# Split-core current transformer for retrofit metering

**Who needs it, and why**
Panel builders and electricians add energy meters to low-voltage boards already in service. They can't take the busbars apart. They need a measuring current transformer that opens, goes round the bar and closes again.

**Ratings**
- 150/5 A, 50 Hz, class 0.5 at 2.5 VA, power factor 0.8
- Security factor 5, to protect the meter
- 180 A without end; 9 kA for one second
- 660 V system, tested at 3 kV for a minute; at least 9.6 mm of creepage from the bar to metal inside

**What it must fit**
- A bare bar up to 30 x 20 mm, on edge
- Bars 105 mm apart: at most 100 mm wide, 125 mm high and 55 mm along the bar, everything included
- Free space round the bar: open on one side, 60 mm on the other
- Meter wires of 1.5 to 6 mm²
- Our slide-in panel feet. Their slots are fixed: 15.5 mm wide and 1.7 mm high at the mouth, with a 4 mm key groove, 12 mm deep, one each in the front and rear faces, 51 mm apart
- At most 0.75 kg, since it may hang on the bar

**Use**
- Opened and closed by hand, without tools, on a dead circuit
- Accuracy must not depend on how hard the fitter tightens anything
- Terminals covered; the cover comes off by hand and takes a wire seal
- Safe to the finger (IP20); indoor panels, no water

**Business**
- 20,000 a year
- Middle of the market: cost matters, but a unit that drifts out of class costs more
- We have a toolroom, winding and assembly lines. Outside we can use the usual foundries, machine shops, moulders, press shops, fastener makers, core makers and platers.

# The design

**What the ratings ask of core and copper**

The bar is one turn, so 150/5 A needs 30 secondary turns. At 5 A the burden takes 2.5 VA / 5 A = 0.5 V, and a winding of about 30 mΩ takes 0.15 V. The core must give 0.65 V.

The difficulty is the joint. Every hundredth of a millimetre of air in the core costs accuracy, and a fitter will open and close it in a dusty panel.

**Getting round a bar that stays in place**

1. *Two sections that part in a straight line.* A hinged section 89 mm long and 31.5 mm high would sweep √(89² + 31.5²) = 94 mm from its hinge; the brief gives 60 mm. Parted straight, the upper section comes on from the open side, and the lower one takes 38.5 mm, up to the ends of its core, which stand out of it.

2. *Everything electrical in the upper section.* Coils, leads and terminals sit above the split, so no wire crosses it. The lower section holds only half the core and a spring.

3. *Window of 22 x 32.5 mm.* This leaves 2 mm and 2.5 mm round the largest bar.

**Keeping the core accurate, yet letting it saturate**

4. *Strip-wound, grain-oriented steel, 15 x 22 mm in section, cut in two.* The flux density is 0.65 / (4.44 x 50 x 30 x 330 mm²) = 0.3 T. Doubling the section would take the steel from 0.51 to about 1.0 kg, over the mass limit on its own.

5. *Joint faces lapped as a pair, to a gap of 0.001 mm.* Two such gaps at 0.3 T take 0.34 A, or 0.23% of 150 A. Gaps of 0.01 mm would take 2.3% and put the unit out of class.

6. *A 10 mm hole through the upper yoke.* With the full section, saturation at about 2 T gives 4.4 V, 6.8 times the rated voltage, which is too much for security factor 5. A core slimmed all round to 180 mm² would cure that, but would raise the joints' share of error from 0.23 to 0.42%. The hole leaves 180 mm² at one place only. This neck reaches 2 T at 3.7 times the rated voltage; with the flux that passes beside it through the air, I estimate a factor of 4.6 to 4.8.

7. *Two coils of 15 turns in series, one on each leg.* A single coil would be at least five layers thick and, with its tape, reach 43.2 mm from the middle, past the end wall's inner face at 42.5 mm. Coils on both legs also make the ratio less sensitive to neighbouring bars.

8. *Four 0.8 mm wires in hand, 2 mm² together.* That is 2.5 A/mm² at 5 A and 3 A/mm² at 180 A primary. If the core didn't saturate, 9 kA would drive 300 A, and 150 A/mm² heats copper by about 130 K in a second. Half the copper would rise four times as much. One strand of one coil can also be taken back a turn, giving 29.75 turns to offset the core's error.

**Pressing the faces together without trusting the fitter**

9. *A leaf spring under a floating lower core.* If the nuts clamped the cores directly, finger torque of 0.2 N m on M4 would give about 250 N, a weak hand half that, and the plastic would creep. Instead, the thumb screws' shanks fix the distance between the cases and the spring sets the force. The leaf is 301 stainless, 0.5 x 17 mm, fitted 3.8 mm below its free height: about 41 N. Its stress is 6 x 20.5 x 25.1 / (17 x 0.5²) = 730 MPa. At the core's lower stop, 1.2 mm further down, it is 960 MPa. Full-hard 301 yields from about 965 MPa, so a harder temper must be specified, and its loss of force over the years tested.

10. *Float of 1.5 mm up and 1.2 mm down.* It takes up 1 mm of height error in cores and cases either way.

11. *Four tongues and two thumb screws.* The tongues reach into the lower case, and an M4 screw passes through each pair, 75 mm apart. Shanks of 4 mm in 4.4 mm holes carry the spring's force in shear; the nuts only keep the screws in. The screws' points and countersunk holes help line everything up.

12. *One stop pad on each section.* Fitted the wrong way round, pad meets pad, the holes miss by 1.5 mm at that end and the screw won't enter. The lapped faces therefore stay paired, as long as the sections of two units aren't mixed up.

**Cases and terminals**

13. *Each section is a front and a rear shell in flame-retardant polycarbonate, 2 mm thick.* The halves part across the bar, so window, ribs and pockets all draw along it, and cores lie in from the open side. Screws would need bosses and could be undone; I weld the seam ultrasonically.

14. *Brass tunnel terminals, two M3 screws each.* They take a bared wire without a lug. A separate holder keeps the poles 16 mm apart and lets the leads be soldered outside the case.

15. *Clear cover with two snap hooks.* A lug rises through it; a seal wire through the lug blocks the cover.

**How each family is made at 20,000 a year**

- Shells, cover, holder, bobbins: injection moulded, with 0.6° draft on the main walls. The upper shells need slides for the top and the wire entry.
- Cores: wound, annealed, bonded, cut; the upper yoke is drilled before grinding and lapping. The inside radius is 5 mm.
- Spring: progressive die, inner bend radius 3 mm.
- Coils: machine wound, taped; their own ends serve as sleeved leads.
- Terminals: sawn from flat brass bar, drilled, tapped, tinned.
- Thumb screws and nuts: cold headed, knurled, blackened.
- Label: die-cut polyester film.
- Bought: four ISO 7045 M3 x 12 screws; an oiled, lint-free wipe.

**Order of assembly**

1. Wind the bobbins, trim the turns on the paired core, varnish, tape and slide them on.
2. Splice the coils start to start; tape the leads to the yoke.
3. Lay the core in the upper rear shell. Solder the terminals in front of it, put them in the holder, push it home and press the leads into the shell's fork.
4. Check resistance and polarity, then weld on the front shell and fit the terminal screws.
5. Lay the lower core and spring in the lower rear shell; weld on the front.
6. Oil the faces, join the sections, fit screws and nuts.
7. Test ratio, polarity and insulation; fit label and cover. Pack the wipe with the unit.

**Check against the brief**

- Class 0.5: to be tested with trimmed turns. A purely resistive burden, or 0.005 mm of dirt in the joints, is likely to put it out of class. An oiled, lint-free wipe therefore comes with each unit, and wiping and closing it in a dusty panel must be part of the test. If it fails there, the joints need a larger section, and the mass has to be settled with the buyer. IEC 61869-2 tests burdens under 5 VA at power factor 1, so the buyer must also say whether the meter's is really 0.8; if not, the core's error must come down first.
- Security factor 5: to be tested; the estimate leaves little margin. Above 5, the hole in the yoke must be widened.
- 180 A without end: the winding runs at 3 A/mm²; its warming is to be tested. 9 kA for one second: to be tested.
- 3 kV: to be tested on every unit, because welded seams run round the window.
- Creepage of 9.6 mm: met, 10.5 mm with the core central and 10 mm at the worst place. In loose mouths the lower core could shift 1.2 mm, leaving 9.3 mm. The upper case's mouths, which stay in line with the window, therefore let it shift 0.5 mm at most, leaving 10.5 - 0.5 = 10 mm. Only their sides toward the bar are close to the core; the outer sides stay loose for easy closing, which is to be tested.
- Bar 30 x 20 mm: met, in a window of 32.5 x 22 mm.
- Size: met as drawn, 89 x 113.5 x 48 mm over lug, screw heads and nuts; the tethers must stay within the 55 mm along the bar.
- 60 mm of space: met, 38.5 mm.
- Wires to 6 mm²: met with solid and stranded bare ends, at most 3.3 mm thick in a 3.5 mm tunnel. Missed with the thickest fine-stranded ones, which reach 3.9 mm: the tunnel must be widened. Ferrules fit only to 4 mm². The thickest insulation stops in the funnel, so those wires are bared longer.
- Panel feet: slots as given at the mouth; draft takes 0.25 mm off the width and height at the inner end, so the fit is to be tested.
- Mass: to be weighed, with the tethers and shorting link on. The core's 0.51 kg leaves 0.24 kg of the 0.75 kg for everything else, and I expect almost nothing to spare.
- No tools: met by knurled heads 11 mm across; holding the sections together against 41 N while the screws go in is to be tested. Nothing to drop: missed, as two screws and two nuts come loose in the hand. One dropped into the board could bridge live parts at switch-on, so all four must be tethered to the lower case, which adds cost. Still to be worked out is a tether that lets the nuts turn and the screws draw out 38 mm, past the tongues, and that lies clear of the foot slots.
- Accuracy free of tightening: met by the spring; about 27 to 47 N is estimated with the screws' play taken up and 1 mm of height error.
- Cover off by hand: to be tested. Wire seal: met, but only for the terminals; the thumb nuts have none.
- IP20: met; the largest way in is the 5.5 x 6 mm wire entry, and the limit is 12.5 mm.
- Cost: not costed; quotes at 20,000 a year are needed before release.

Two more trade-offs: a welded case can't be repaired, and nothing shorts the secondary, so the panel's test block must do so before the meter comes off. The brief promises no such block, and an open secondary can give a shock, so safe removal of the meter is missed: a shorting link must go between the terminals, under the cover. Its way past the barrier and the cover's hooks has to be worked out, and so has its clamping, since the screws' heads stand higher or lower with the size of the wire.

The model that follows doesn't have the tethers, the shorting link and the wider wire tunnels yet. Please hold its release until all three are in, the open points are settled and all the tests above are passed.

design.py (build123d, millimetres) builds the pieces and their assembly, and ends with product, the parts list, where each made piece names the folder of its shop programs. Its other words: bodies: what moves as one, the first standing still; joins: how the copies of a body hold; joints: a tree, each at 0 in the pose drawn; after: joints that move first; holds_by: the pair that keeps a setting, or hand, or load; stops: copies that meet at the end of a range; followers: pushed along until they touch; springs: their two ends; order: each copy with the way it comes from, and how far; show: about six seconds of the product at work; comes_out: pulls right out; limbs: a latch, tab or flap that bends as part of its piece; yearly: how many are made in a year; spec: the ratings, loads, sizes and flows of such a product; tools: tool points with their payload; harnesses: wires and cables with their ends, holds and runs, cut to length.

FILE: design.py
"""Split-core current transformer, 150/5 A, 0.66 kV, for a bar up to 30 x 20."""
from math import cos, radians, sin, tan

from build123d import *


# Case. Shells and cores have their origin under the middle of the base; the seam lies at y = 0.
WIDTH, HEIGHT, DEPTH, BAND_DEPTH = 89, 111, 32, 40
LOWER_TOP, UPPER_BOTTOM, BAND_TOP = 31.5, 33, 79.5
WINDOW_W, WINDOW_TOP = 22, 64  # CT window for a 30 bar on edge, up to 20 thick
WALL, DRAFT = 2, 0.6
EDGE_R, CORNER_R, BASE_R, OPENING_R = 0.8, 1.2, 2, 0.5
PLAY, SIDES = 0.2, (-1, 1)
RIB, PARTITION, INNER_R = 1.1, 1.4, 0.4
LIP_W, REBATE_W, LIP_H = 0.9, 1, 0.7  # stepped rim of the ultrasonic weld
DIRECTOR_W, DIRECTOR_H, DIRECTOR_FLANK = 0.4, 0.3, 30  # hidden ridge on the lip that melts in the weld; it is drawn as moulded, into the other shell
STOP_W, STOP_L = 1.2, 16  # pads in the gap between the sections, which meet the rims when the screw holes are in line
END_IN, FACE_IN, BAND_IN = WIDTH / 2 - WALL, DEPTH / 2 - WALL, BAND_DEPTH / 2 - WALL

# Thumb screws and nuts, ISO metric M4, and the tongues that they pass through
SCREW_X, SCREW_Z, SCREW_HOLE = 37.5, 13, 4.4
SCREW_D, SCREW_PITCH, SCREW_L = 4, 0.7, 40
POINT_D, POINT_ANGLE, COUNTERSINK = 2, 30, 0.4  # the screw's point draws the countersunk holes into line
NECK_L, NUT_RELIEF = 1.1, 2  # the thread's run-out, and the counterbore of the nut that clears it
NECK_D, THREAD_END = SCREW_D - 0.65 * SCREW_PITCH, -DEPTH - NECK_L
KNOB_D, KNOB_H, KNOB_EDGE, COLLAR_D, COLLAR_H = 11, 8, 0.4, 8.5, 2.5
KNURL_TEETH, KNURL_ANGLE, KNURL_DEPTH = 30, 30, 0.25
TONGUE_T, TONGUE_R, TONGUE_IN, TONGUE_SLANT = 2.4, 4.5, 23, 40
TONGUE_RELIEF = 4  # degrees that its outer edge leans away from the lower case's end wall
BEVEL_L, BEVEL_IN, BEVEL_OUT = 1.7, 1.2, 0.6  # round each tongue, toward the core and toward the case
PAD = 0.2  # land behind each tongue, drafted toward the seam
TONGUE_OUT, TONGUE_BACK = SCREW_X + TONGUE_R, FACE_IN - PLAY - TONGUE_T
TONGUE_EDGE = TONGUE_BACK + BEVEL_IN

# Slots for the slide-in panel feet, 51 apart; the feet are loose accessories
FOOT_X, FOOT_W, FOOT_TOP, KEY_W, KEY_TOP = 25.5, 15.5, 3.5, 4, 6.3
MOUTH_W, MOUTH_DEPTH = 16.5, 1
FOOT_DEPTH = 12

# Cut core; its joint faces are lapped as a pair, to a gap of 0.001, and oiled against rust
CUT_Z, CORE_BUILD, CORE_STRIP = 37, 15, 22
EYE_W, EYE_BOTTOM, EYE_TOP, EYE_R = 43, 27, 67.5, 5
YOKE_HOLE = 10  # the steel beside it saturates first and limits the meter's current in a fault: security factor 5
CORE_PLAY = 0.4  # room on each side of the core as wound
CORE_GUIDE = 0.5  # the most that the upper shell's mouths let the lower core shift toward the bar, which keeps 10 of creepage
CHAMFER, LEAD_IN_ANGLE = 0.6, 25  # lead-ins for the tongues and the core's ends
FLOAT, OVERTRAVEL = 1.5, 1.2  # the lower core's way to its stops, which takes up the tolerances of cores and cases
UPPER_RIB_X, LOWER_RIB_X, THRUST_RIB = 8, 12, 6
FLOOR_END, FLOOR_BEVEL = EYE_W / 2 - 1.3, 1.2  # the window's floor centres the lower core by its corners as the spring lifts it
LEG_X, CORE_BOTTOM, CORE_TOP = (EYE_W + CORE_BUILD) / 2, EYE_BOTTOM - CORE_BUILD, EYE_TOP + CORE_BUILD

# Leaf spring under the lower core, as fitted: 3.8 lower than free. It presses the joint faces together
# with 41 N, or 37 N once the screws' play is taken up, and with 27 to 47 N if cores and cases are 1 off in height
LEAF_T, LEAF_W, LEAF_R, LEAF_ANGLE, LEAF_CROWN, LEAF_FOOT = 0.5, 17, 3, 9, 3, 2.2
LEAF_FREE = 9  # degrees that each leg is bent further than it sits
LEDGE_Z, LEDGE_END, LEDGE_T = 7.6, 29.4, 1.2  # the ledges that its feet slide on
LEAF_RISE = CORE_BOTTOM - LEDGE_Z - LEAF_T
LEAF_LEG = (LEAF_RISE - (2 * LEAF_R + LEAF_T) * (1 - cos(radians(LEAF_ANGLE)))) / sin(radians(LEAF_ANGLE))

# Secondary: a coil on each leg, the two in series; 30 turns give 5 A, and 2.5 VA (power factor 0.8) at 0.3 T
PRIMARY_AMPS, TURNS = 150, 15
WIRE_D, STRANDS, COIL_BUILD, TAPE_T = 0.8, 4, 2.7, 0.3
# At the ratio test one strand of one coil is taken back a turn by hand: 29.75 turns offset the core's
# estimated error of 1 %, as class 0.5 needs. The coils are made and drawn alike
COIL_RETURN = 0.9  # room in front and behind for the third layer's end to run back up
BARREL_W, BARREL_L, BARREL_R, BOBBIN_H, BORE_PLAY = 18.8, 25.8, 1.5, 25, 0.7
FLANGE_W, FLANGE_L, FLANGE_T, FLANGE_R = 25.5, 35.6, 1.3, 2
BOBBIN_Z, COIL_H = UPPER_BOTTOM + WALL + PLAY, BOBBIN_H - 2 * FLANGE_T

# Leads: the coils' own ends, their four strands together in glass-fibre sleeving
LEAD_D, LEAD_PITCH, LEAD_SLOT = 3, 5, 10  # start and finish stand side by side in the bobbin's rear slot
LINK_Z, LANE_Z, SPLICE_D = 70, 74.5, 4.6  # the series link and, above it, the S1 lead run behind the yoke
WRAP_X = 14  # two bands of polyester tape bind them to the yoke, clear of its ribs
BEND = 5  # a lead cuts each corner by so much, which keeps its inner radius over two wire diameters
FORK_X, FORK_W, FORK_H, FORK_SLOT, FORK_MOUTH = 20, 9, 11, 2.6, 2  # the rear shell's fork grips both terminal leads by their sleeves

# Tunnel terminals behind the wire entries, with ISO 7045 M3 screws
COVER_X, ENTRY_Y, ENTRY_Z, ENTRY_W, ENTRY_H = -25, 11, 91, 5.5, 6
TERMINAL_L, TERMINAL_W, TERMINAL_H = 20, 6, 10
TUNNEL_D, TUNNEL_L, TUNNEL_Z, FUNNEL_D, THROAT = 3.5, 12.5, 3.5, 4.8, 4  # the duct narrows to a throat before the countersunk tunnel
SOLDER_D, SOLDER_L = 2.5, 4  # cup for the coil's lead
CLAMP_D, CLAMP_PITCH, CLAMP_L, CLAMP_XS, CLAMP_HOLE = 3, 0.5, 12, (-6.5, -0.5), 4
PAN_D, PAN_H, CROSS_W, CROSS_DEPTH = 5.6, 2.4, 0.7, 1.5
CLAMPS = [(COVER_X + x, side * ENTRY_Y, ENTRY_Z + CLAMP_L) for side in SIDES for x in CLAMP_XS]
TERMINAL_Z = ENTRY_Z - TUNNEL_Z
HOLDER_L, HOLDER_H, HOLDER_Z = TERMINAL_L + 2 * PARTITION, TERMINAL_H + 2 * PARTITION, TERMINAL_Z + TERMINAL_H / 2
HOLDER_W, POCKET_PLAY, WELL_L = 26, 0.15, 22
POCKET_L, POCKET_H = HOLDER_L + 2 * POCKET_PLAY, HOLDER_H + 2 * POCKET_PLAY
WELL_FLOOR = HOLDER_Z + POCKET_H / 2 + RIB

# Recess in the top, with cover, sealing lug and label
SEAT_Z, SEAT_END = 110.5, 32.5
COVER_L, COVER_W, COVER_T, COVER_R, COVER_EDGE, TAB_W, TAB_DROP = 35, 28, 1.5, 1.5, 0.3, 8, 3
NAIL_GAP = 0.7  # under each tab, to lift the cover by
CUP_D, CUP_DROP, CUP_WALL, KEYWAY_W = 13, 2, 1.2, 5
LUG_W, LUG_T, LUG_TOP = 5, 2.6, 113.5
SEAL_D, SEAL_Z = 1.6, 109.8  # hole for the sealing wire
HOOK_X, HOOK_T, HOOK_L, BARB, BARB_DROP, BARB_ANGLE = 8.8, 1.2, 10.1, 0.7, 8.7, 60
BARB_RISE = BARB / tan(radians(BARB_ANGLE))
LABEL_L, LABEL_W, LABEL_T = 39, 27, 0.2


def span(u0, u1, v0, v1, radius=0, mode=Mode.ADD):
    """A rectangle between two pairs of edges, in the open sketch."""
    with Locations(((u0 + u1) / 2, (v0 + v1) / 2)):
        if radius:
            RectangleRounded(abs(u1 - u0), abs(v1 - v0), radius, mode=mode)
        else:
            Rectangle(abs(u1 - u0), abs(v1 - v0), mode=mode)


def column(middle, width, v0, v1, radius=0, mode=Mode.ADD):
    """A rectangle about an upright centre line, in the open sketch."""
    span(middle - width / 2, middle + width / 2, v0, v1, radius, mode)


def slab(z0, z1, depth, base_r=CORNER_R):
    """The front half of one tier of the case, solid."""
    with BuildPart() as tier:
        with BuildSketch(Plane.XZ) as outline:
            column(0, WIDTH, z0, z1)
            fillet(outline.vertices().group_by(Axis.Y)[0], base_r)
            fillet(outline.vertices().group_by(Axis.Y)[-1], CORNER_R)
        extrude(amount=depth / 2)
        draft(tier.faces().group_by(Axis.Y)[1], Plane.XZ, DRAFT)
        fillet(tier.faces().sort_by(Axis.Y)[0].edges(), EDGE_R)
    return tier.part


def rim(room, outer, inner=0):
    """A band of the wall at the seam, between two distances from the hollow."""
    mouth = Plane.XZ.to_local_coords(room.faces().sort_by(Axis.Y)[-1])
    with BuildSketch() as ring:
        for distance, mode in ((outer, Mode.ADD), (inner, Mode.SUBTRACT)):
            add(offset(mouth, distance, mode=Mode.PRIVATE) if distance else mouth, mode=mode)
    return ring.sketch


def lip(room):
    """The front shell's side of the weld: a lip with a sharp ridge of 60 degrees."""
    with BuildPart() as step:
        with BuildSketch(Plane.XZ):
            add(rim(room, (LIP_W + DIRECTOR_W) / 2, (LIP_W - DIRECTOR_W) / 2))
        extrude(amount=LIP_H + DIRECTOR_H, dir=(0, 1, 0))
        crest = step.faces().sort_by(Axis.Y)[-1]
        chamfer(crest.edges(), DIRECTOR_H * tan(radians(DIRECTOR_FLANK)), DIRECTOR_H, reference=crest)
        with BuildSketch(Plane.XZ):
            add(rim(room, LIP_W))
        extrude(amount=LIP_H, dir=(0, 1, 0))
    return step.part


def rebate(room):
    """The rear shell's side of the weld: the room for the lip, and for the melt beside it."""
    with BuildPart() as step:
        with BuildSketch(Plane.XZ):
            add(rim(room, REBATE_W, LIP_W - REBATE_W))
        extrude(amount=LIP_H, dir=(0, -1, 0))
    return step.part


def upper_room():
    """The hollow of the front upper shell, before its ribs."""
    with BuildPart() as room:
        with BuildSketch(Plane.XZ) as outline:
            span(-END_IN, END_IN, UPPER_BOTTOM + WALL, SEAT_Z - WALL)
            column(0, WINDOW_W + 2 * WALL, 0, WINDOW_TOP + WALL, mode=Mode.SUBTRACT)
            fillet(outline.vertices().group_by(Axis.Y)[1], WALL)
            fillet(outline.vertices().group_by(Axis.Y)[0], INNER_R)
        extrude(amount=BAND_IN)
        draft(room.faces().group_by(Axis.Y)[1], Plane.XZ, DRAFT)
        with BuildSketch(Plane.XZ.offset(BAND_IN)):
            column(0, WIDTH, BAND_TOP - WALL - PLAY, HEIGHT)
        extrude(amount=FACE_IN - BAND_IN, taper=DRAFT, mode=Mode.SUBTRACT)
    return room.part


def core_openings():
    """Where the lower core's ends enter the upper shell; the outer sides slope in to the bobbin's chamfer, those toward the bar to a closer guide."""
    outer, inner, floor = CORE_BUILD / 2 + BORE_PLAY + CHAMFER, CORE_BUILD / 2 + CORE_GUIDE, UPPER_BOTTOM + WALL
    with BuildPart() as openings:
        with BuildSketch(Plane.XZ.offset(-WALL)):
            with Locations([(side * (LEG_X + (outer - inner) / 2), floor) for side in SIDES]):
                Trapezoid(outer + inner + 4 * WALL * tan(radians(LEAD_IN_ANGLE)), 4 * WALL, 90 - LEAD_IN_ANGLE)
        extrude(amount=WALL + TONGUE_EDGE, taper=DRAFT)
    return openings.part


def top_openings(top=LUG_TOP):
    """Recess, terminal well, notch for the cover's tab and holes for the terminal screws."""
    with BuildPart() as openings:
        with BuildSketch(Plane.XY.offset(SEAT_Z)):
            span(COVER_X - COVER_L / 2 - PLAY, SEAT_END, -COVER_W / 2 - PLAY, COVER_W / 2 + PLAY, COVER_R)
        extrude(amount=top - SEAT_Z)
        for width, front, floor in ((WELL_L, FACE_IN, WELL_FLOOR), (TAB_W + 2 * PLAY, BAND_IN, SEAT_Z - TAB_DROP - NAIL_GAP)):
            with BuildSketch(Plane.XY.offset(floor)):
                column(COVER_X, width, -front, WALL)
            extrude(amount=top - floor, taper=-DRAFT)
        with BuildSketch(Plane.XY.offset(WELL_FLOOR)):
            with Locations([(COVER_X + x, -ENTRY_Y) for x in CLAMP_XS]):
                Circle(CLAMP_HOLE / 2)
        extrude(amount=-PARTITION)
    return openings.part


def wire_entry():
    """The funnel from the end wall to the terminal."""
    with BuildPart() as duct:
        for x, width, height, radius in ((-WIDTH / 2, ENTRY_W, ENTRY_H, OPENING_R), (COVER_X - WELL_L / 2, THROAT, THROAT, TUNNEL_D / 2)):
            with BuildSketch(Plane.YZ.offset(x)):
                column(-ENTRY_Y, width, ENTRY_Z - height / 2, ENTRY_Z + height / 2, radius)
        loft()
    return duct.part


def tongue():
    """Reaches down beside the lower core to a thumb screw. Only its round nose guides lengthwise, so a section that starts a little askew doesn't wedge."""
    root = UPPER_BOTTOM + WALL
    with BuildPart() as blade:
        with BuildSketch(Plane.XZ.offset(TONGUE_BACK)):
            with BuildLine():
                nose = CenterArc((SCREW_X, SCREW_Z), TONGUE_R, TONGUE_RELIEF, TONGUE_SLANT - TONGUE_RELIEF - 180)
                slant = PolarLine(nose @ 1, ((nose @ 1).X - TONGUE_IN) / sin(radians(TONGUE_SLANT)), 90 + TONGUE_SLANT)
                flank = PolarLine(nose @ 0, (root - (nose @ 0).Y) / cos(radians(TONGUE_RELIEF)), 90 + TONGUE_RELIEF)
                Polyline(slant @ 1, (TONGUE_IN, root), flank @ 1)
            make_face()
            with Locations((SCREW_X, SCREW_Z)):
                Circle(SCREW_HOLE / 2, mode=Mode.SUBTRACT)
        extrude(amount=TONGUE_T, dir=(0, -1, 0))
        for end, bevel in ((0, BEVEL_OUT), (-1, BEVEL_IN)):
            face = blade.faces().sort_by(Axis.Y)[end]
            chamfer(face.outer_wire().edges().sort_by(Axis.Z)[:-1], BEVEL_L, bevel, reference=face)
            chamfer(blade.faces().sort_by(Axis.Y)[end].inner_wires()[0].edges(), COUNTERSINK)
    return blade.part


def lead_fork():
    """Two prongs that take the leads' strain off the solder joints, and keep their loop out of the seam while the case is welded."""
    tip = FACE_IN - FORK_H
    with BuildPart() as fork:
        with BuildSketch(Plane.XZ.offset(tip)):
            column(FORK_X, RIB, ENTRY_Z - FORK_W / 2, ENTRY_Z + FORK_W / 2)
        extrude(amount=FORK_H, taper=-DRAFT)
        # The slot and its lead-in open toward the seam
        for floor, flare in ((FACE_IN, DRAFT), (tip + FORK_MOUTH, LEAD_IN_ANGLE)):
            with BuildSketch(Plane.XZ.offset(floor)):
                column(FORK_X, FORK_W, ENTRY_Z - FORK_SLOT / 2, ENTRY_Z + FORK_SLOT / 2)
            extrude(amount=-floor, taper=-flare, mode=Mode.SUBTRACT)
    return fork.part


def upper_shell(lipped):
    with BuildPart() as shell:
        add(slab(WINDOW_TOP, HEIGHT, DEPTH))
        add(slab(UPPER_BOTTOM, BAND_TOP, BAND_DEPTH))
        with BuildSketch(Plane.XZ):
            column(0, WINDOW_W, LOWER_TOP, WINDOW_TOP)
        extrude(amount=BAND_DEPTH / 2, taper=-DRAFT, mode=Mode.SUBTRACT)
        fillet(shell.faces().sort_by(Axis.Y)[0].edges().filter_by_position(Axis.X, -WINDOW_W, WINDOW_W).sort_by(Axis.Z)[:3], OPENING_R)
        add(upper_room(), mode=Mode.SUBTRACT)

        # Ribs under the yoke, and beside the legs over the bobbins
        with BuildSketch(Plane.XZ):
            column(UPPER_RIB_X, RIB, WINDOW_TOP + WALL / 2, EYE_TOP - 2 * CORE_PLAY)
            span(LEG_X + CORE_BUILD / 2 + BORE_PLAY, END_IN + WALL / 2, BOBBIN_Z + BOBBIN_H + PLAY, BOBBIN_Z + BOBBIN_H + PLAY + RIB)
            mirror(about=Plane.YZ)
        extrude(amount=BAND_IN, taper=-DRAFT)

        # Ribs that take the spring's thrust from the yoke and centre it
        with BuildSketch(Plane.XZ):
            column(UPPER_RIB_X, RIB, BAND_TOP - WALL / 2, CORE_TOP + THRUST_RIB)
            mirror(about=Plane.YZ)
        extrude(amount=FACE_IN, taper=-DRAFT)
        with BuildSketch(Plane.XZ):
            column(0, WINDOW_W, EYE_TOP, CORE_TOP + CORE_STRIP / 2 * tan(radians(DRAFT)))
        extrude(amount=CORE_STRIP / 2 + CORE_PLAY, taper=DRAFT, mode=Mode.SUBTRACT)

        # Terminal box and wire duct; the holder's pocket opens toward the seam, with a gap for the leads
        with BuildSketch(Plane.XZ):
            column(COVER_X, POCKET_L + 2 * PARTITION, HOLDER_Z - POCKET_H / 2 - PARTITION, SEAT_Z - WALL / 2)
        extrude(amount=FACE_IN, taper=-DRAFT)
        duct_y = ENTRY_Y - ENTRY_W / 2 - RIB
        with BuildSketch(Plane.XZ.offset(duct_y)):
            span(-END_IN - WALL / 2, COVER_X, ENTRY_Z - ENTRY_H / 2 - RIB, ENTRY_Z + ENTRY_H / 2 + RIB)
        extrude(amount=FACE_IN - duct_y, taper=-DRAFT)
        with BuildSketch(Plane.XZ):
            column(COVER_X, POCKET_L, HOLDER_Z - POCKET_H / 2, HOLDER_Z + POCKET_H / 2)
            span(COVER_X, COVER_X + POCKET_L / 2 + WALL, ENTRY_Z - ENTRY_H / 2, ENTRY_Z + ENTRY_H / 2)
        extrude(amount=FACE_IN, taper=DRAFT, mode=Mode.SUBTRACT)

        if lipped:
            add(lip(upper_room()))
        else:
            add(rebate(upper_room()), mode=Mode.SUBTRACT)
            add(lead_fork())

        # Stop pad at the left end; the one at the right stands on the lower case
        with BuildSketch(Plane.XZ):
            span(-END_IN - STOP_W, -END_IN, LOWER_TOP, UPPER_BOTTOM + WALL / 4)
        extrude(amount=STOP_L / 2, taper=DRAFT)

        # Tongues and the lands behind them
        with BuildSketch(Plane.XZ):
            span(LEG_X, TONGUE_OUT - PLAY, UPPER_BOTTOM - PAD, UPPER_BOTTOM + WALL / 4)
            mirror(about=Plane.YZ)
        extrude(amount=TONGUE_EDGE, taper=-DRAFT)
        for opening in (core_openings(), top_openings(), wire_entry()):
            add(opening, mode=Mode.SUBTRACT)
        mirror(add(tongue()), Plane.YZ)

        # Barrier between the terminals: the cover's hooks catch under its ends, the sealing lug stands on it
        nose_x, waist_z, shoulder = HOOK_X - PLAY, SEAT_Z - BARB_DROP, SEAT_Z - CUP_DROP - CUP_WALL - PLAY
        with BuildSketch(Plane.XZ):
            half = [(nose_x - BARB, WELL_FLOOR), (nose_x - BARB, waist_z - PLAY / 4), (nose_x, waist_z + BARB_RISE - PLAY / 4), (nose_x, shoulder)]
            Polygon(*[(COVER_X + x, z) for x, z in half], *[(COVER_X - x, z) for x, z in half[::-1]], align=None)
            column(COVER_X, LUG_W, shoulder, LUG_TOP - LUG_W / 2)
            with Locations((COVER_X, LUG_TOP - LUG_W / 2)):
                Circle(LUG_W / 2)
            with Locations((COVER_X, SEAL_Z)):
                Circle(SEAL_D / 2, mode=Mode.SUBTRACT)
        barrier = extrude(amount=LUG_T / 2, mode=Mode.PRIVATE).solid()
        add(barrier.draft([barrier.faces().sort_by(Axis.Y)[0]], Plane.XY.offset(WELL_FLOOR), DRAFT))
    return shell.part


def make_upper_front_shell():
    return upper_shell(lipped=True)


def make_upper_rear_shell():
    return mirror(upper_shell(lipped=False), Plane.XZ)


def lower_room():
    """The hollow of a lower shell, before its ribs."""
    with BuildPart() as room:
        with BuildSketch(Plane.XZ):
            span(-END_IN, END_IN, WALL, LOWER_TOP - WALL)
        extrude(amount=FACE_IN, taper=DRAFT)
    return room.part


def tongue_openings():
    """The two mouths in the lower shell's top, for the tongues and the core's ends, chamfered where the tongues slide in."""
    knee = LOWER_TOP - WALL + FLOOR_BEVEL
    with BuildPart() as openings:
        with BuildSketch(Plane.XZ):
            Polygon((FLOOR_END - WALL, knee - WALL), (END_IN, knee - WALL), (END_IN, CUT_Z), (FLOOR_END, CUT_Z), (FLOOR_END, knee), align=None)
        extrude(amount=FACE_IN, taper=DRAFT)
        with BuildSketch(Plane.YZ.offset(FLOOR_END + PLAY)):
            Polygon((-FACE_IN, LOWER_TOP - 2 * CHAMFER), (-FACE_IN, UPPER_BOTTOM), (-FACE_IN - CHAMFER, UPPER_BOTTOM), (-FACE_IN - CHAMFER, LOWER_TOP), align=None)
        extrude(amount=END_IN - FLOOR_END - 2 * PLAY)
        mirror(about=Plane.YZ)
    return openings.part


def screw_holes():
    """Through the lower shell's face, countersunk inside."""
    with BuildPart() as holes:
        with Locations([Plane.XZ.offset(FACE_IN) * Pos(side * SCREW_X, SCREW_Z) for side in SIDES]):
            Cylinder(SCREW_HOLE / 2, 2 * WALL)
            Cone(SCREW_HOLE / 2 + 2 * COUNTERSINK, SCREW_HOLE / 2, 2 * COUNTERSINK)
    return holes.part


def foot_slot():
    """An inverted T for the panel foot, with a shallow mouth for the foot's crank."""
    with BuildPart() as slot:
        with BuildSketch(Plane.XZ.offset(DEPTH / 2)):
            column(FOOT_X, FOOT_W, WALL - PLAY, FOOT_TOP)
            column(FOOT_X, KEY_W, WALL, KEY_TOP)
        extrude(amount=-FOOT_DEPTH, taper=DRAFT)
        with BuildSketch(Plane.XZ.offset(DEPTH / 2)):
            column(FOOT_X, MOUTH_W, 0, FOOT_TOP)
        extrude(amount=-MOUTH_DEPTH)
    return slot.part


def lower_shell(lipped):
    """The rear one is turned half round, which puts the foot slots diagonally opposite."""
    with BuildPart() as shell:
        add(slab(0, LOWER_TOP, DEPTH, BASE_R))
        add(lower_room(), mode=Mode.SUBTRACT)

        # Stop pad at the right end. If the section is fitted the wrong way round, pad meets pad and the screw won't go in
        end = 1 if lipped else -1
        with BuildSketch(Plane.XZ):
            column(end * END_IN, 2 * STOP_W, LOWER_TOP - WALL / 4, UPPER_BOTTOM)
        extrude(amount=STOP_L / 2, taper=DRAFT)

        # Ribs that guide and stop the core, stepped in beside the spring
        with BuildPart():
            with BuildSketch(Plane.XZ):
                column(LOWER_RIB_X, RIB, WALL / 2, LOWER_TOP - WALL / 2)
                mirror(about=Plane.YZ)
            extrude(amount=FACE_IN, taper=-DRAFT)
            lean = CORE_STRIP / 2 * tan(radians(DRAFT))
            for z0, z1, width in ((CORE_BOTTOM - OVERTRAVEL - lean, EYE_BOTTOM + FLOAT + lean, CORE_STRIP), (0, EYE_BOTTOM, LEAF_W)):
                with BuildSketch(Plane.XZ):
                    column(0, EYE_W, z0, z1)
                extrude(amount=width / 2 + CORE_PLAY, taper=DRAFT, mode=Mode.SUBTRACT)

        # Ledges and end stops for the spring; they meet at the seam, where they also bear the thumb nuts' squeeze
        back = DEPTH / 2 - FOOT_DEPTH - PARTITION
        with BuildSketch(Plane.XZ):
            span(FOOT_X - KEY_W / 2 - LEDGE_T, END_IN + WALL / 2, KEY_TOP, LEDGE_Z - LEAF_W / 2 * tan(radians(DRAFT)))
            column(FOOT_X, KEY_W + 2 * LEDGE_T, WALL / 2, KEY_TOP)
            column(FOOT_X, KEY_W, 0, KEY_TOP, mode=Mode.SUBTRACT)
            span(LEDGE_END, LEDGE_END + LEDGE_T, KEY_TOP, CORE_BOTTOM)
            mirror(about=Plane.YZ)
        extrude(amount=FACE_IN, taper=-DRAFT)

        # Housing round the foot slot
        with BuildSketch(Plane.XZ.offset(back)):
            column(FOOT_X, FOOT_W + 2 * RIB, WALL / 2, FOOT_TOP + RIB)
            column(FOOT_X, KEY_W + RIB, WALL, KEY_TOP + RIB / 2)
        extrude(amount=FACE_IN - back, taper=-DRAFT)
        for opening in (foot_slot(), tongue_openings(), screw_holes()):
            add(opening, mode=Mode.SUBTRACT)

        # The weld runs unbroken under the bar, and stops short of the mouths
        short = PLAY if lipped else 0
        with BuildPart(mode=Mode.ADD if lipped else Mode.SUBTRACT):
            add(lip(lower_room()) if lipped else rebate(lower_room()))
            with BuildSketch(Plane.XZ):
                span(FLOOR_END - WALL - short, WIDTH, LOWER_TOP - 2 * WALL - short, LOWER_TOP)
                mirror(about=Plane.YZ)
            extrude(amount=WALL, both=True, mode=Mode.SUBTRACT)
    return shell.part


def make_lower_front_shell():
    return lower_shell(lipped=True)


def make_lower_rear_shell():
    return lower_shell(lipped=False)


def core_part(z0, z1):
    """What lies between two heights of the wound ring."""
    with BuildPart() as core:
        with BuildSketch(Plane.XZ):
            column(0, EYE_W + 2 * CORE_BUILD, CORE_BOTTOM, CORE_TOP, EYE_R + CORE_BUILD)
            column(0, EYE_W, EYE_BOTTOM, EYE_TOP, EYE_R, Mode.SUBTRACT)
            column(0, WIDTH, z0, z1, mode=Mode.INTERSECT)
        extrude(amount=CORE_STRIP / 2, both=True)
    return core.part


def make_upper_core():
    with BuildPart() as core:
        add(core_part(CUT_Z, HEIGHT))
        with Locations((0, 0, CORE_TOP)):
            Hole(YOKE_HOLE / 2)
    return core.part


def make_lower_core():
    return core_part(0, CUT_Z)


def make_core_spring():
    """A bowed leaf: its feet slide on the case's ledges, its crown carries the core."""
    mid_r = LEAF_R + LEAF_T / 2
    with BuildPart() as spring:
        with BuildSketch(Plane.XZ):
            with BuildLine():
                crown = Line((0, LEAF_RISE + LEAF_T / 2), (LEAF_CROWN / 2, LEAF_RISE + LEAF_T / 2))
                knee = JernArc(crown @ 1, crown % 1, mid_r, -LEAF_ANGLE)
                leg = PolarLine(knee @ 1, LEAF_LEG, -LEAF_ANGLE)
                heel = JernArc(leg @ 1, leg % 1, mid_r, LEAF_ANGLE)
                PolarLine(heel @ 1, LEAF_FOOT, 0)
            trace(line_width=LEAF_T)
        extrude(amount=LEAF_W / 2, both=True)
        mirror(about=Plane.YZ)
    return spring.part


def bobbin_bore():
    """Wider and chamfered at the foot, where it leads the lower core in."""
    with BuildPart() as bore:
        for play, height, taper in ((BORE_PLAY, BOBBIN_H, DRAFT), (BORE_PLAY + CHAMFER, FLANGE_T, 35)):
            with BuildSketch():
                Rectangle(CORE_BUILD + 2 * play, CORE_STRIP + 2 * play)
            extrude(amount=height, taper=taper)
    return bore.part


def make_bobbin():
    with BuildPart() as bobbin:
        with BuildSketch(Plane.XZ):
            column(0, BARREL_W, 0, BOBBIN_H)
            column(0, FLANGE_W, 0, FLANGE_T)
            column(0, FLANGE_W, BOBBIN_H - FLANGE_T, BOBBIN_H)
        extrude(amount=BARREL_L / 2, taper=DRAFT)
        with BuildSketch(Plane.XZ):
            column(0, FLANGE_W, 0, FLANGE_T)
            column(0, FLANGE_W, BOBBIN_H - FLANGE_T, BOBBIN_H)
        extrude(amount=FLANGE_L / 2, taper=DRAFT)
        fillet(bobbin.edges().filter_by(Axis.Z).group_by(Axis.Y)[1], BARREL_R)
        fillet(bobbin.edges().filter_by(Axis.Z).group_by(Axis.Y)[0], FLANGE_R)
        # Slot for the coil's ends
        with BuildSketch(Plane.XY.offset(BOBBIN_H)):
            column(0, LEAD_SLOT, -FLANGE_L, -BARREL_L / 2)
        extrude(amount=-FLANGE_T, mode=Mode.SUBTRACT)
        mirror(about=Plane.XZ)
        add(bobbin_bore(), mode=Mode.SUBTRACT)
    return bobbin.part


def layer(inner, outer):
    """A winding between two outlines, each so far off the bobbin's barrel, and so much further in front and behind."""
    with BuildPart() as winding:
        with BuildSketch():
            for (out, more), mode in ((outer, Mode.ADD), (inner, Mode.SUBTRACT)):
                RectangleRounded(BARREL_W + 2 * out, BARREL_L + 2 * (out + more), BARREL_R + out, mode=mode)
        extrude(amount=COIL_H)
    return winding.part


def make_coil():
    return layer((0, 0), (COIL_BUILD, COIL_RETURN))


def make_coil_tape():
    return layer((COIL_BUILD, COIL_RETURN), (COIL_BUILD + TAPE_T, COIL_RETURN))


def make_terminal():
    """Both screws clamp the meter's wire in a blind tunnel; a web parts it from the cup that the coil's lead is soldered into."""
    with BuildPart() as terminal:
        with BuildSketch(Plane.YZ):
            column(0, TERMINAL_W, 0, TERMINAL_H)
        extrude(amount=TERMINAL_L / 2, both=True)
        with Locations(Plane((-TERMINAL_L / 2, 0, TUNNEL_Z), z_dir=(-1, 0, 0))):
            CounterSinkHole(TUNNEL_D / 2, FUNNEL_D / 2, TUNNEL_L, 90)
        with Locations(Plane((TERMINAL_L / 2, 0, TUNNEL_Z), z_dir=(1, 0, 0))):
            Hole(SOLDER_D / 2, SOLDER_L)
        with Locations([(x, 0, TERMINAL_H) for x in CLAMP_XS]):
            Hole(CLAMP_D / 2, TERMINAL_H - TUNNEL_Z)
    return terminal.part


def make_terminal_holder():
    """A nest for each terminal, which the shell's face closes, and a wall between the poles."""
    tunnel_z = TUNNEL_Z - TERMINAL_H / 2
    with BuildPart() as holder:
        with BuildSketch(Plane.XZ):
            Rectangle(HOLDER_L, HOLDER_H)
        extrude(amount=HOLDER_W / 2, taper=DRAFT)
        chamfer(holder.faces().sort_by(Axis.Y)[0].edges(), CHAMFER)
        # Nest, notched for wire, lead and screws
        with BuildSketch(Plane.XZ.offset(ENTRY_Y - TERMINAL_W / 2 - POCKET_PLAY)):
            Rectangle(TERMINAL_L + 2 * POCKET_PLAY, TERMINAL_H + POCKET_PLAY)
            column(0, 2 * HOLDER_L, tunnel_z - FUNNEL_D / 2, tunnel_z + FUNNEL_D / 2)
            span(CLAMP_XS[0] - CLAMP_HOLE / 2, CLAMP_XS[1] + CLAMP_HOLE / 2, 0, HOLDER_H)
        extrude(amount=TERMINAL_W, taper=-DRAFT, mode=Mode.SUBTRACT)
        with BuildSketch(Plane.XZ.offset(WALL / 2)):
            RectangleRounded(TERMINAL_L - WALL, TERMINAL_H - WALL / 2, OPENING_R)
        extrude(amount=ENTRY_Y, taper=-DRAFT, mode=Mode.SUBTRACT)
        mirror(about=Plane.XZ)
    return holder.part


def make_terminal_screw():
    with BuildPart() as screw:
        with BuildSketch():
            Circle(PAN_D / 2)
        extrude(amount=PAN_H)
        fillet(screw.faces().sort_by(Axis.Z)[-1].edges(), PAN_H / 2)
        with BuildSketch():
            Circle(CLAMP_D / 2)
        extrude(amount=-CLAMP_L)
        chamfer(screw.faces().sort_by(Axis.Z)[0].edges(), 0.7 * CLAMP_PITCH)
        # Cross recess
        with BuildSketch(Plane.XY.offset(PAN_H)):
            Rectangle(CLAMP_D, CROSS_W)
            Rectangle(CROSS_W, CLAMP_D)
        extrude(amount=-CROSS_DEPTH, mode=Mode.SUBTRACT)
    return screw.part


def cover_hollow():
    """The round recess for the seal, the slot for the lug and a keyway over each hook."""
    with BuildPart() as hollow:
        with BuildSketch(Plane.XY.offset(COVER_T)):
            Circle(CUP_D / 2)
        extrude(amount=-COVER_T - CUP_DROP, taper=2)
        with BuildSketch(Plane.XY.offset(-CUP_DROP)):
            Rectangle(LUG_W + 3 * PLAY, LUG_T + 2 * PLAY)
        extrude(amount=-CUP_WALL)
        with BuildSketch(Plane.XY.offset(-BARB_DROP)):
            span(CUP_D / 2 - CUP_WALL, HOOK_X, -KEYWAY_W / 2, KEYWAY_W / 2)
            mirror(about=Plane.YZ)
        extrude(amount=BARB_DROP + COVER_T, taper=-DRAFT)
    return hollow.part


def make_terminal_cover():
    with BuildPart() as cover:
        with BuildSketch():
            RectangleRounded(COVER_L, COVER_W, COVER_R)
            Rectangle(TAB_W, DEPTH)
        extrude(amount=COVER_T)
        chamfer(cover.faces().sort_by(Axis.Z)[-1].edges(), COVER_EDGE)
        with BuildSketch():
            column(0, TAB_W, DEPTH / 2 - COVER_T, DEPTH / 2)
            mirror(about=Plane.XZ)
        extrude(amount=-TAB_DROP, taper=1)
        with BuildSketch():
            Circle(CUP_D / 2 + CUP_WALL)
        extrude(amount=-CUP_DROP - CUP_WALL, taper=2)
        add(cover_hollow(), mode=Mode.SUBTRACT)

        # Snap hooks, with a lead-in below the barb and a steep ramp above it
        lean = BARB_DROP * tan(radians(DRAFT))
        with BuildPart():
            with BuildSketch(Plane.XZ):
                Polygon((HOOK_X + lean, 0), (HOOK_X, BARB_RISE - BARB_DROP), (HOOK_X - BARB, -BARB_DROP), (HOOK_X + PLAY / 2, -HOOK_L),
                        (HOOK_X + HOOK_T, -HOOK_L), (HOOK_X + HOOK_T + PLAY, 0), align=None)
                mirror(about=Plane.YZ)
            extrude(amount=KEYWAY_W, both=True)
            with BuildSketch():
                Rectangle(COVER_L, KEYWAY_W - 2 * PLAY)
            extrude(amount=-HOOK_L, taper=DRAFT, mode=Mode.INTERSECT)
    return cover.part


def make_label():
    with BuildPart() as label:
        with BuildSketch():
            RectangleRounded(LABEL_L, LABEL_W, COVER_R)
        extrude(amount=LABEL_T)
    return label.part


def knob():
    """Collar and diamond-knurled head, standing on the face that bears on the case."""
    with BuildPart() as head:
        with Locations((0, 0, (COLLAR_H + KNOB_H) / 2)):
            Cylinder(KNOB_D / 2, KNOB_H - COLLAR_H)
            chamfer(head.edges().filter_by(GeomType.CIRCLE), KNOB_EDGE)
            for hand in SIDES:
                with PolarLocations(KNOB_D / 2, KNURL_TEETH):
                    Box(KNURL_DEPTH * 2**0.5, KNURL_DEPTH * 2**0.5, KNOB_H, rotation=(hand * KNURL_ANGLE, 0, 45), mode=Mode.SUBTRACT)
        with BuildSketch():
            Circle(COLLAR_D / 2)
        extrude(amount=COLLAR_H)
        chamfer(head.faces().sort_by(Axis.Z)[0].edges(), KNOB_EDGE)
    return head.part


def cone_length(wide, narrow):
    return (wide - narrow) / 2 / tan(radians(POINT_ANGLE))


def make_thumb_screw():
    """Plain where case and tongues bear on it, and no thicker there than its thread."""
    with BuildPart() as screw:
        with BuildSketch(Plane.XZ):
            Polygon((0, -SCREW_L), (POINT_D / 2, -SCREW_L), (SCREW_D / 2, cone_length(SCREW_D, POINT_D) - SCREW_L), (SCREW_D / 2, THREAD_END),
                    (NECK_D / 2, THREAD_END), (NECK_D / 2, -DEPTH - cone_length(SCREW_D, NECK_D)), (SCREW_D / 2, -DEPTH), (SCREW_D / 2, 0), (0, 0), align=None)
        revolve(axis=Axis.Z)
        add(knob())
    return screw.part


def make_thumb_nut():
    """Finger-tight on the case, which then holds the screw's head by friction."""
    with BuildPart() as nut:
        add(knob())
        with Locations(Rot(180, 0, 0)):
            CounterBoreHole(SCREW_D / 2, SCREW_HOLE / 2, NUT_RELIEF)
    return nut.part

if __name__ == "__main__":
    bobbin, coil, tape = make_bobbin(), make_coil(), make_coil_tape()
    terminal, clamp, screw, nut = make_terminal(), make_terminal_screw(), make_thumb_screw(), make_thumb_nut()
    assembly = Compound(children=[
        Location() * make_lower_front_shell(),  # Lower front shell-1
        Rot(0, 0, 180) * make_lower_rear_shell(),  # Lower rear shell-1
        Location((0, 0, LEDGE_Z)) * make_core_spring(),  # Core spring-1
        Location() * make_lower_core(),  # Lower core-1
        Location() * make_upper_core(),  # Upper core-1
        Location() * make_upper_front_shell(),  # Upper front shell-1
        Location() * make_upper_rear_shell(),  # Upper rear shell-1
        *[Location((side * LEG_X, 0, BOBBIN_Z)) * bobbin for side in SIDES],  # Bobbin
        *[Location((side * LEG_X, 0, BOBBIN_Z + FLANGE_T)) * coil for side in SIDES],  # Coil
        *[Location((side * LEG_X, 0, BOBBIN_Z + FLANGE_T)) * tape for side in SIDES],  # Coil tape
        Location((COVER_X, 0, HOLDER_Z)) * make_terminal_holder(),  # Terminal holder-1
        *[Location((COVER_X, side * ENTRY_Y, TERMINAL_Z)) * terminal for side in SIDES],  # Terminal
        *[Location(place) * clamp for place in CLAMPS],  # Terminal screw
        Location((COVER_X, 0, SEAT_Z)) * make_terminal_cover(),  # Terminal cover-1
        Location(((COVER_X + COVER_L / 2 + SEAT_END) / 2, 0, SEAT_Z)) * make_label(),  # Label-1
        *[Location((side * SCREW_X, -DEPTH / 2, SCREW_Z), (90, 0, 0)) * screw for side in SIDES],  # Thumb screw
        *[Location((side * SCREW_X, DEPTH / 2, SCREW_Z), (-90, 0, 0)) * nut for side in SIDES],  # Thumb nut
    ])

BLACK, UP, DOWN, FRONT, REAR = "#25262b plastic", [0, 0, 1], [0, 0, -1], [0, -1, 0], [0, 1, 0]
LEFT, RIGHT = [-1, 0, 0], [1, 0, 0]
NUT_OFF, SCREW_OUT, LIFT, COVER_OFF = 360 * 14, SCREW_L + 2, 45, 20
NUT_AWAY = NUT_OFF + round(360 * SCREW_OUT / SCREW_PITCH)
HOOK_MID = HOOK_X + HOOK_T / 2
ENDS = (("left", 1, -1), ("right", 2, 1))
LEAD_WIRE, LEAD_AMPS = "2 mm2 enamel brown", 1.2 * PRIMARY_AMPS / (2 * TURNS)  # the winding's strands, at 120 % of rated current
COIL_TOP, SOLDER_X, PASS_X = BOBBIN_Z + FLANGE_T + COIL_H, COVER_X + TERMINAL_L / 2, (LEG_X + CORE_BUILD / 2 + END_IN) / 2
LEFT_START, LEFT_FINISH, RIGHT_START, RIGHT_FINISH = [leg * LEG_X + end * LEAD_PITCH / 2 for leg in SIDES for end in SIDES]
START_Y, FINISH_Y = (BARREL_L + LEAD_D) / 2, (BARREL_L - LEAD_D) / 2 + COIL_BUILD + COIL_RETURN
LANE_Y, SPLICE_Y = (CORE_STRIP + LEAD_D) / 2, (CORE_STRIP + SPLICE_D) / 2
CROSS_Y, S2_Y = LANE_Y + LEAD_D + 2 * PLAY, ENTRY_Y - LEAD_D  # S1 crosses behind the link; S2 lies in front of S1 in the fork


def made(folder, material, finish, **more):
    return {"folder": folder, "material": material, "finish": finish, **more}


def thread(male, d, pitch, start, end):
    return {"male": male, "d": d, "pitch": pitch, "from": start, "to": end}


def put(way, travel, *copies):
    return {"put": list(copies), "from": way, "travel": travel}


def undone(nuts, screws):
    return {"left nut": nuts, "right nut": nuts, "left screw": screws, "right screw": screws}


def wound(n):
    return {"group": f"coil {n}", "steps": [{"put": [f"Bobbin-{n}"]}, {"put": [f"Coil-{n}"], "in_place": "wound"}, {"put": [f"Coil tape-{n}"], "in_place": "wound"}]}


def coil_end(n, x, y):
    return {"on": f"Coil-{n}", "by": "lead", "at": [x, y, COIL_TOP], "out": UP}


def solder_cup(n, side):
    return {"on": f"Terminal-{n}", "by": "solder", "at": [SOLDER_X, side * ENTRY_Y, ENTRY_Z], "out": RIGHT}


def taped(z):
    return {f"{end} tape": {"by": "tape", "on": "Upper core-1", "at": [side * WRAP_X, LANE_Y, z], "along": RIGHT} for end, _, side in ENDS}


def forked(y):
    return {"by": "Upper rear shell-1", "at": [FORK_X, y, ENTRY_Z], "along": LEFT, "after": "@terminals"}


def sleeved(colour, *via):
    return {"via": list(via), "cover": f"{colour} sleeve", "dressed": True}


def shoulder_loop(y):
    """Up between the core and the end wall, and back toward the fork."""
    return [[PASS_X, y, LANE_Z + BEND], [PASS_X, y, ENTRY_Z - BEND], [PASS_X - BEND, y, ENTRY_Z]]


# Both coils are wound anticlockwise as seen from above, and linked start to start: their voltages add, and current that enters at P1,
# the rear, leaves by S1. No lead passes through the core's eye, where it would count as a turn, nor through the narrow gaps beside
# the yoke: the finishes loop round its right shoulder, which also lets the terminals be soldered outside the case
# The bar and the meter's two wires are the fitter's
HARNESSES = [
    {"name": "Series link", "after": "@coil 2",
     "ends": {"left start": coil_end(1, LEFT_START, START_Y), "right start": coil_end(2, RIGHT_START, START_Y),
              "splice": {"by": "splice", "body": "upper", "at": [0, SPLICE_Y, LINK_Z], "along": RIGHT}},  # lapped, soldered and shrink-sleeved
     "holds": taped(LINK_Z),
     "runs": [sleeved("yellow", f"{end} start", length, [x, START_Y, LINK_Z - BEND], [x + way * BEND, LANE_Y, LINK_Z], f"{end} tape", WRAP_X, "splice")
              for end, x, way, length in (("left", LEFT_START, 1, 25), ("right", RIGHT_START, -1, 20))],
     "wires": [["LINK", f"{end} start.1", "splice.1", LEAD_WIRE, LEAD_AMPS] for end, _, _ in ENDS]},
    {"name": "S1 lead", "after": "@coil 2",
     "ends": {"left finish": coil_end(1, LEFT_FINISH, FINISH_Y), "S1": solder_cup(2, 1)},
     "holds": {**taped(LANE_Z), "fork": forked(ENTRY_Y)},
     "runs": [sleeved("red", "left finish", 25, [LEFT_FINISH, CROSS_Y, LINK_Z], [LEFT_FINISH + BEND, START_Y, LANE_Z], "left tape", 2 * WRAP_X, "right tape",
                      54, [PASS_X - BEND, LANE_Y, LANE_Z], *shoulder_loop(ENTRY_Y), "fork", 34, "S1")],
     "wires": [["S1", "left finish.1", "S1.1", LEAD_WIRE, LEAD_AMPS]]},
    {"name": "S2 lead", "after": "@coil 2",
     "ends": {"right finish": coil_end(2, RIGHT_FINISH, FINISH_Y), "S2": solder_cup(1, -1)},
     "holds": {"fork": forked(S2_Y)},
     "runs": [sleeved("black", "right finish", 52, [RIGHT_FINISH, FINISH_Y, COIL_TOP + BEND], [PASS_X, LANE_Y, LINK_Z], *shoulder_loop(S2_Y), "fork",
                      40, [FORK_X - BEND, S2_Y, ENTRY_Z], [-UPPER_RIB_X, -ENTRY_Y, ENTRY_Z], "S2")],
     "wires": [["S2", "right finish.1", "S2.1", LEAD_WIRE, LEAD_AMPS]]},
]

product = {
    "name": "Split-core current transformer 150/5 A",
    "yearly": 20000,
    "pieces": {
        "Upper front shell": made("upper_front_shell", "PC V0", BLACK),
        "Upper rear shell": made("upper_rear_shell", "PC V0", BLACK),
        "Lower front shell": made("lower_front_shell", "PC V0", BLACK),
        "Lower rear shell": made("lower_rear_shell", "PC V0", BLACK),
        "Upper core": made("upper_core", "grain-oriented electrical steel", "steel"),
        "Lower core": made("lower_core", "grain-oriented electrical steel", "steel"),
        "Core spring": made("core_spring", "stainless spring steel 301", "stainless steel", flexible=True),
        "Bobbin": made("bobbin", "PBT-GF30 V0", "white plastic"),
        "Coil": made("coil", "copper winding", "copper"),
        "Coil tape": made("coil_tape", "insulation winding", "yellow plastic"),
        "Terminal": made("terminal", "brass C360", "tin", threads=[thread(False, CLAMP_D, CLAMP_PITCH, [x, 0, TERMINAL_H], [x, 0, TUNNEL_Z + TUNNEL_D / 2]) for x in CLAMP_XS]),
        "Terminal holder": made("terminal_holder", "PBT-GF30 V0", "white plastic"),
        "Terminal screw": {"bought": f"ISO7045 M{CLAMP_D}x{CLAMP_L}", "finish": "zinc steel"},
        "Terminal cover": made("terminal_cover", "PC V0", "clear"),
        "Label": made("label", "polyester film", "white plastic"),
        "Thumb screw": made("thumb_screw", "cold-heading steel C10C", "blackened steel", threads=[thread(True, SCREW_D, SCREW_PITCH, [0, 0, -SCREW_L], [0, 0, THREAD_END])]),
        "Thumb nut": made("thumb_nut", "cold-heading steel C10C", "blackened steel", threads=[thread(False, SCREW_D, SCREW_PITCH, [0, 0, NUT_RELIEF], [0, 0, KNOB_H])]),
    },
    "bodies": {
        "lower": ["Lower front shell-1", "Lower rear shell-1", "Core spring-1"],
        "lower core": ["Lower core-1"],
        "upper": ["Upper front shell-1", "Upper rear shell-1", "Upper core-1", "Terminal holder-1", "Label-1",
                  *[f"{name}-{n}" for name in ("Bobbin", "Coil", "Coil tape", "Terminal") for n in (1, 2)]],
        "cover": ["Terminal cover-1"],
        **{f"{end} screw": [f"Thumb screw-{n}"] for end, n, _ in ENDS},
        **{f"{end} nut": [f"Thumb nut-{n}"] for end, n, _ in ENDS},
        **{f"terminal screw {n}": [f"Terminal screw-{n}"] for n, _ in enumerate(CLAMPS, 1)},
    },
    "joins": [
        ["Lower front shell-1", "Lower rear shell-1", "weld"],  # ultrasonic
        ["Upper front shell-1", "Upper rear shell-1", "weld"],  # ultrasonic
        *[["Terminal cover-1", f"Upper {half} shell-1", "snap"] for half in ("front", "rear")],  # ramped, to pull off by hand
        *[["Label-1", f"Upper {half} shell-1", "glue"] for half in ("front", "rear")],
        *[[f"Coil-{n}", f"{name}-{n}", "glue"] for name in ("Bobbin", "Coil tape") for n in (1, 2)],  # varnish, and the tape's own adhesive
    ],
    "joints": [
        *[{"name": f"{end} nut", "type": "screw", "on": f"{end} screw", "moves": f"{end} nut", "at": [side * SCREW_X, DEPTH / 2, SCREW_Z], "axis": REAR,
           "pitch": SCREW_PITCH, "range": [0, NUT_AWAY], "comes_out": True} for end, _, side in ENDS],
        # The thumb screws can also turn in their holes
        *[{"name": f"{end} screw", "type": "slide", "on": "lower", "moves": f"{end} screw", "at": [side * SCREW_X, -DEPTH / 2, SCREW_Z], "axis": FRONT,
           "range": [0, SCREW_OUT], "comes_out": True, "after": {f"{end} nut": NUT_AWAY}} for end, _, side in ENDS],
        # The thumb screws pin the sections shut; once they are out, the fitter holds the loose section
        {"name": "open", "type": "slide", "on": "lower", "moves": "upper", "at": [0, 0, LOWER_TOP], "axis": UP, "range": [0, LIFT], "comes_out": True, "holds_by": "hand",
         "after": undone(NUT_AWAY, SCREW_OUT)},
        {"name": "core float", "type": "slide", "on": "lower", "moves": "lower core", "at": [0, 0, EYE_BOTTOM], "axis": UP, "range": [-OVERTRAVEL, FLOAT]},
        {"name": "cover", "type": "slide", "on": "upper", "moves": "cover", "at": [COVER_X, 0, SEAT_Z], "axis": UP, "range": [0, COVER_OFF], "comes_out": True,
         "holds_by": ["Terminal cover-1", "Upper front shell-1"]},
        *[{"name": f"terminal screw {n}", "type": "screw", "on": "upper", "moves": f"terminal screw {n}", "at": place, "axis": UP,
           "pitch": CLAMP_PITCH, "range": [-2.5 * 360, 15 * 360], "comes_out": True, "after": {"cover": COVER_OFF}} for n, place in enumerate(CLAMPS, 1)],
    ],
    "limbs": [{"name": f"{end} hook", "of": "Terminal cover-1", "box": [[side * HOOK_MID - 1.4, -KEYWAY_W / 2, -HOOK_L - 1], [side * HOOK_MID + 1.4, KEYWAY_W / 2, -PLAY]],
               "at": [COVER_X + side * HOOK_MID, 0, SEAT_Z - PLAY], "axis": [0, -side, 0], "range": [0, 4]} for end, _, side in ENDS],
    "stops": [{"joint": "open", "at": 0, "between": ["Upper front shell-1", "Lower front shell-1"]},
              *[{"joint": "core float", "at": at, "between": ["Lower core-1", "Lower front shell-1"]} for at in (-OVERTRAVEL, FLOAT)]],
    "followers": [{"joint": "core float", "between": ["Lower core-1", "Upper core-1"], "toward": 1},
                  *[{"joint": f"{end} hook", "between": [f"{end} hook", "Upper front shell-1"], "toward": -1} for end, _, _ in ENDS]],
    # The leaf stands on two feet; its lower end is given midway between them
    "springs": [{"copy": "Core spring-1", "from": ["lower", [0, 0, LEDGE_Z]], "to": ["lower core", [0, 0, CORE_BOTTOM]]}],
    "harnesses": HARNESSES,
    "order": [
        {"put": ["Lower rear shell-1"]},
        put(FRONT, 30, "Lower core-1"),
        put(FRONT, 30, "Core spring-1"),
        put(FRONT, 30, "Lower front shell-1"),
        {"group": "upper section", "steps": [
            {"put": ["Upper core-1"]},
            wound(1), put(DOWN, 40, "@coil 1"),
            wound(2), put(DOWN, 40, "@coil 2"),
            # The link is soldered and the yoke is taped while the core is free on all sides
            put(REAR, 30, "Upper rear shell-1"),
            # The terminals are soldered to the leads first, away from the plastic; S1, then S2 is pressed into the fork before the front shell goes on
            {"group": "terminals", "steps": [{"put": ["Terminal holder-1"]}, put(FRONT, 10, "Terminal-1"), put(REAR, 10, "Terminal-2")]},
            put(FRONT, 30, "@terminals"),
            put(FRONT, 30, "Upper front shell-1"),
            put(UP, 25, *[f"Terminal screw-{n}" for n, _ in enumerate(CLAMPS, 1)])]},
        put(UP, LIFT, "@upper section"),
        put(FRONT, SCREW_OUT, "Thumb screw-1", "Thumb screw-2"),
        put(REAR, 15, "Thumb nut-1", "Thumb nut-2"),  # screwed on
        put(UP, 10, "Label-1"),
        put(UP, COVER_OFF, "Terminal cover-1"),
    ],
    "show": [
        {"move": undone(NUT_OFF, 0), "seconds": 0.8},
        {"move": undone(NUT_AWAY, SCREW_OUT), "seconds": 0.7},
        {"move": {"open": LIFT}, "seconds": 1},
        {"move": {"open": 0}, "seconds": 1},
        {"move": undone(NUT_OFF, 0), "seconds": 0.7},
        {"move": undone(0, 0), "seconds": 0.8},
        {"move": {"cover": COVER_OFF}, "seconds": 0.6},
        {"move": {"cover": 0}, "seconds": 0.6},
    ],
    "spec": {
        "size": [WIDTH, DEPTH + 2 * KNOB_H, LUG_TOP], "grams": 750,  # the mass is the most that is allowed
        "volts": 660, "amps": PRIMARY_AMPS, "hz": 50, "ka": 9, "watts_lost": 0.9, "cooling": "AN", "ip": 20,
        "mates": [["Upper front shell-1", "CT window 30"]],
        "swap": {"pull": UP, "grip": "Upper front shell-1", "release": "left nut", "live": False, "tools": False},  # both nuts and both screws free it
    },
}
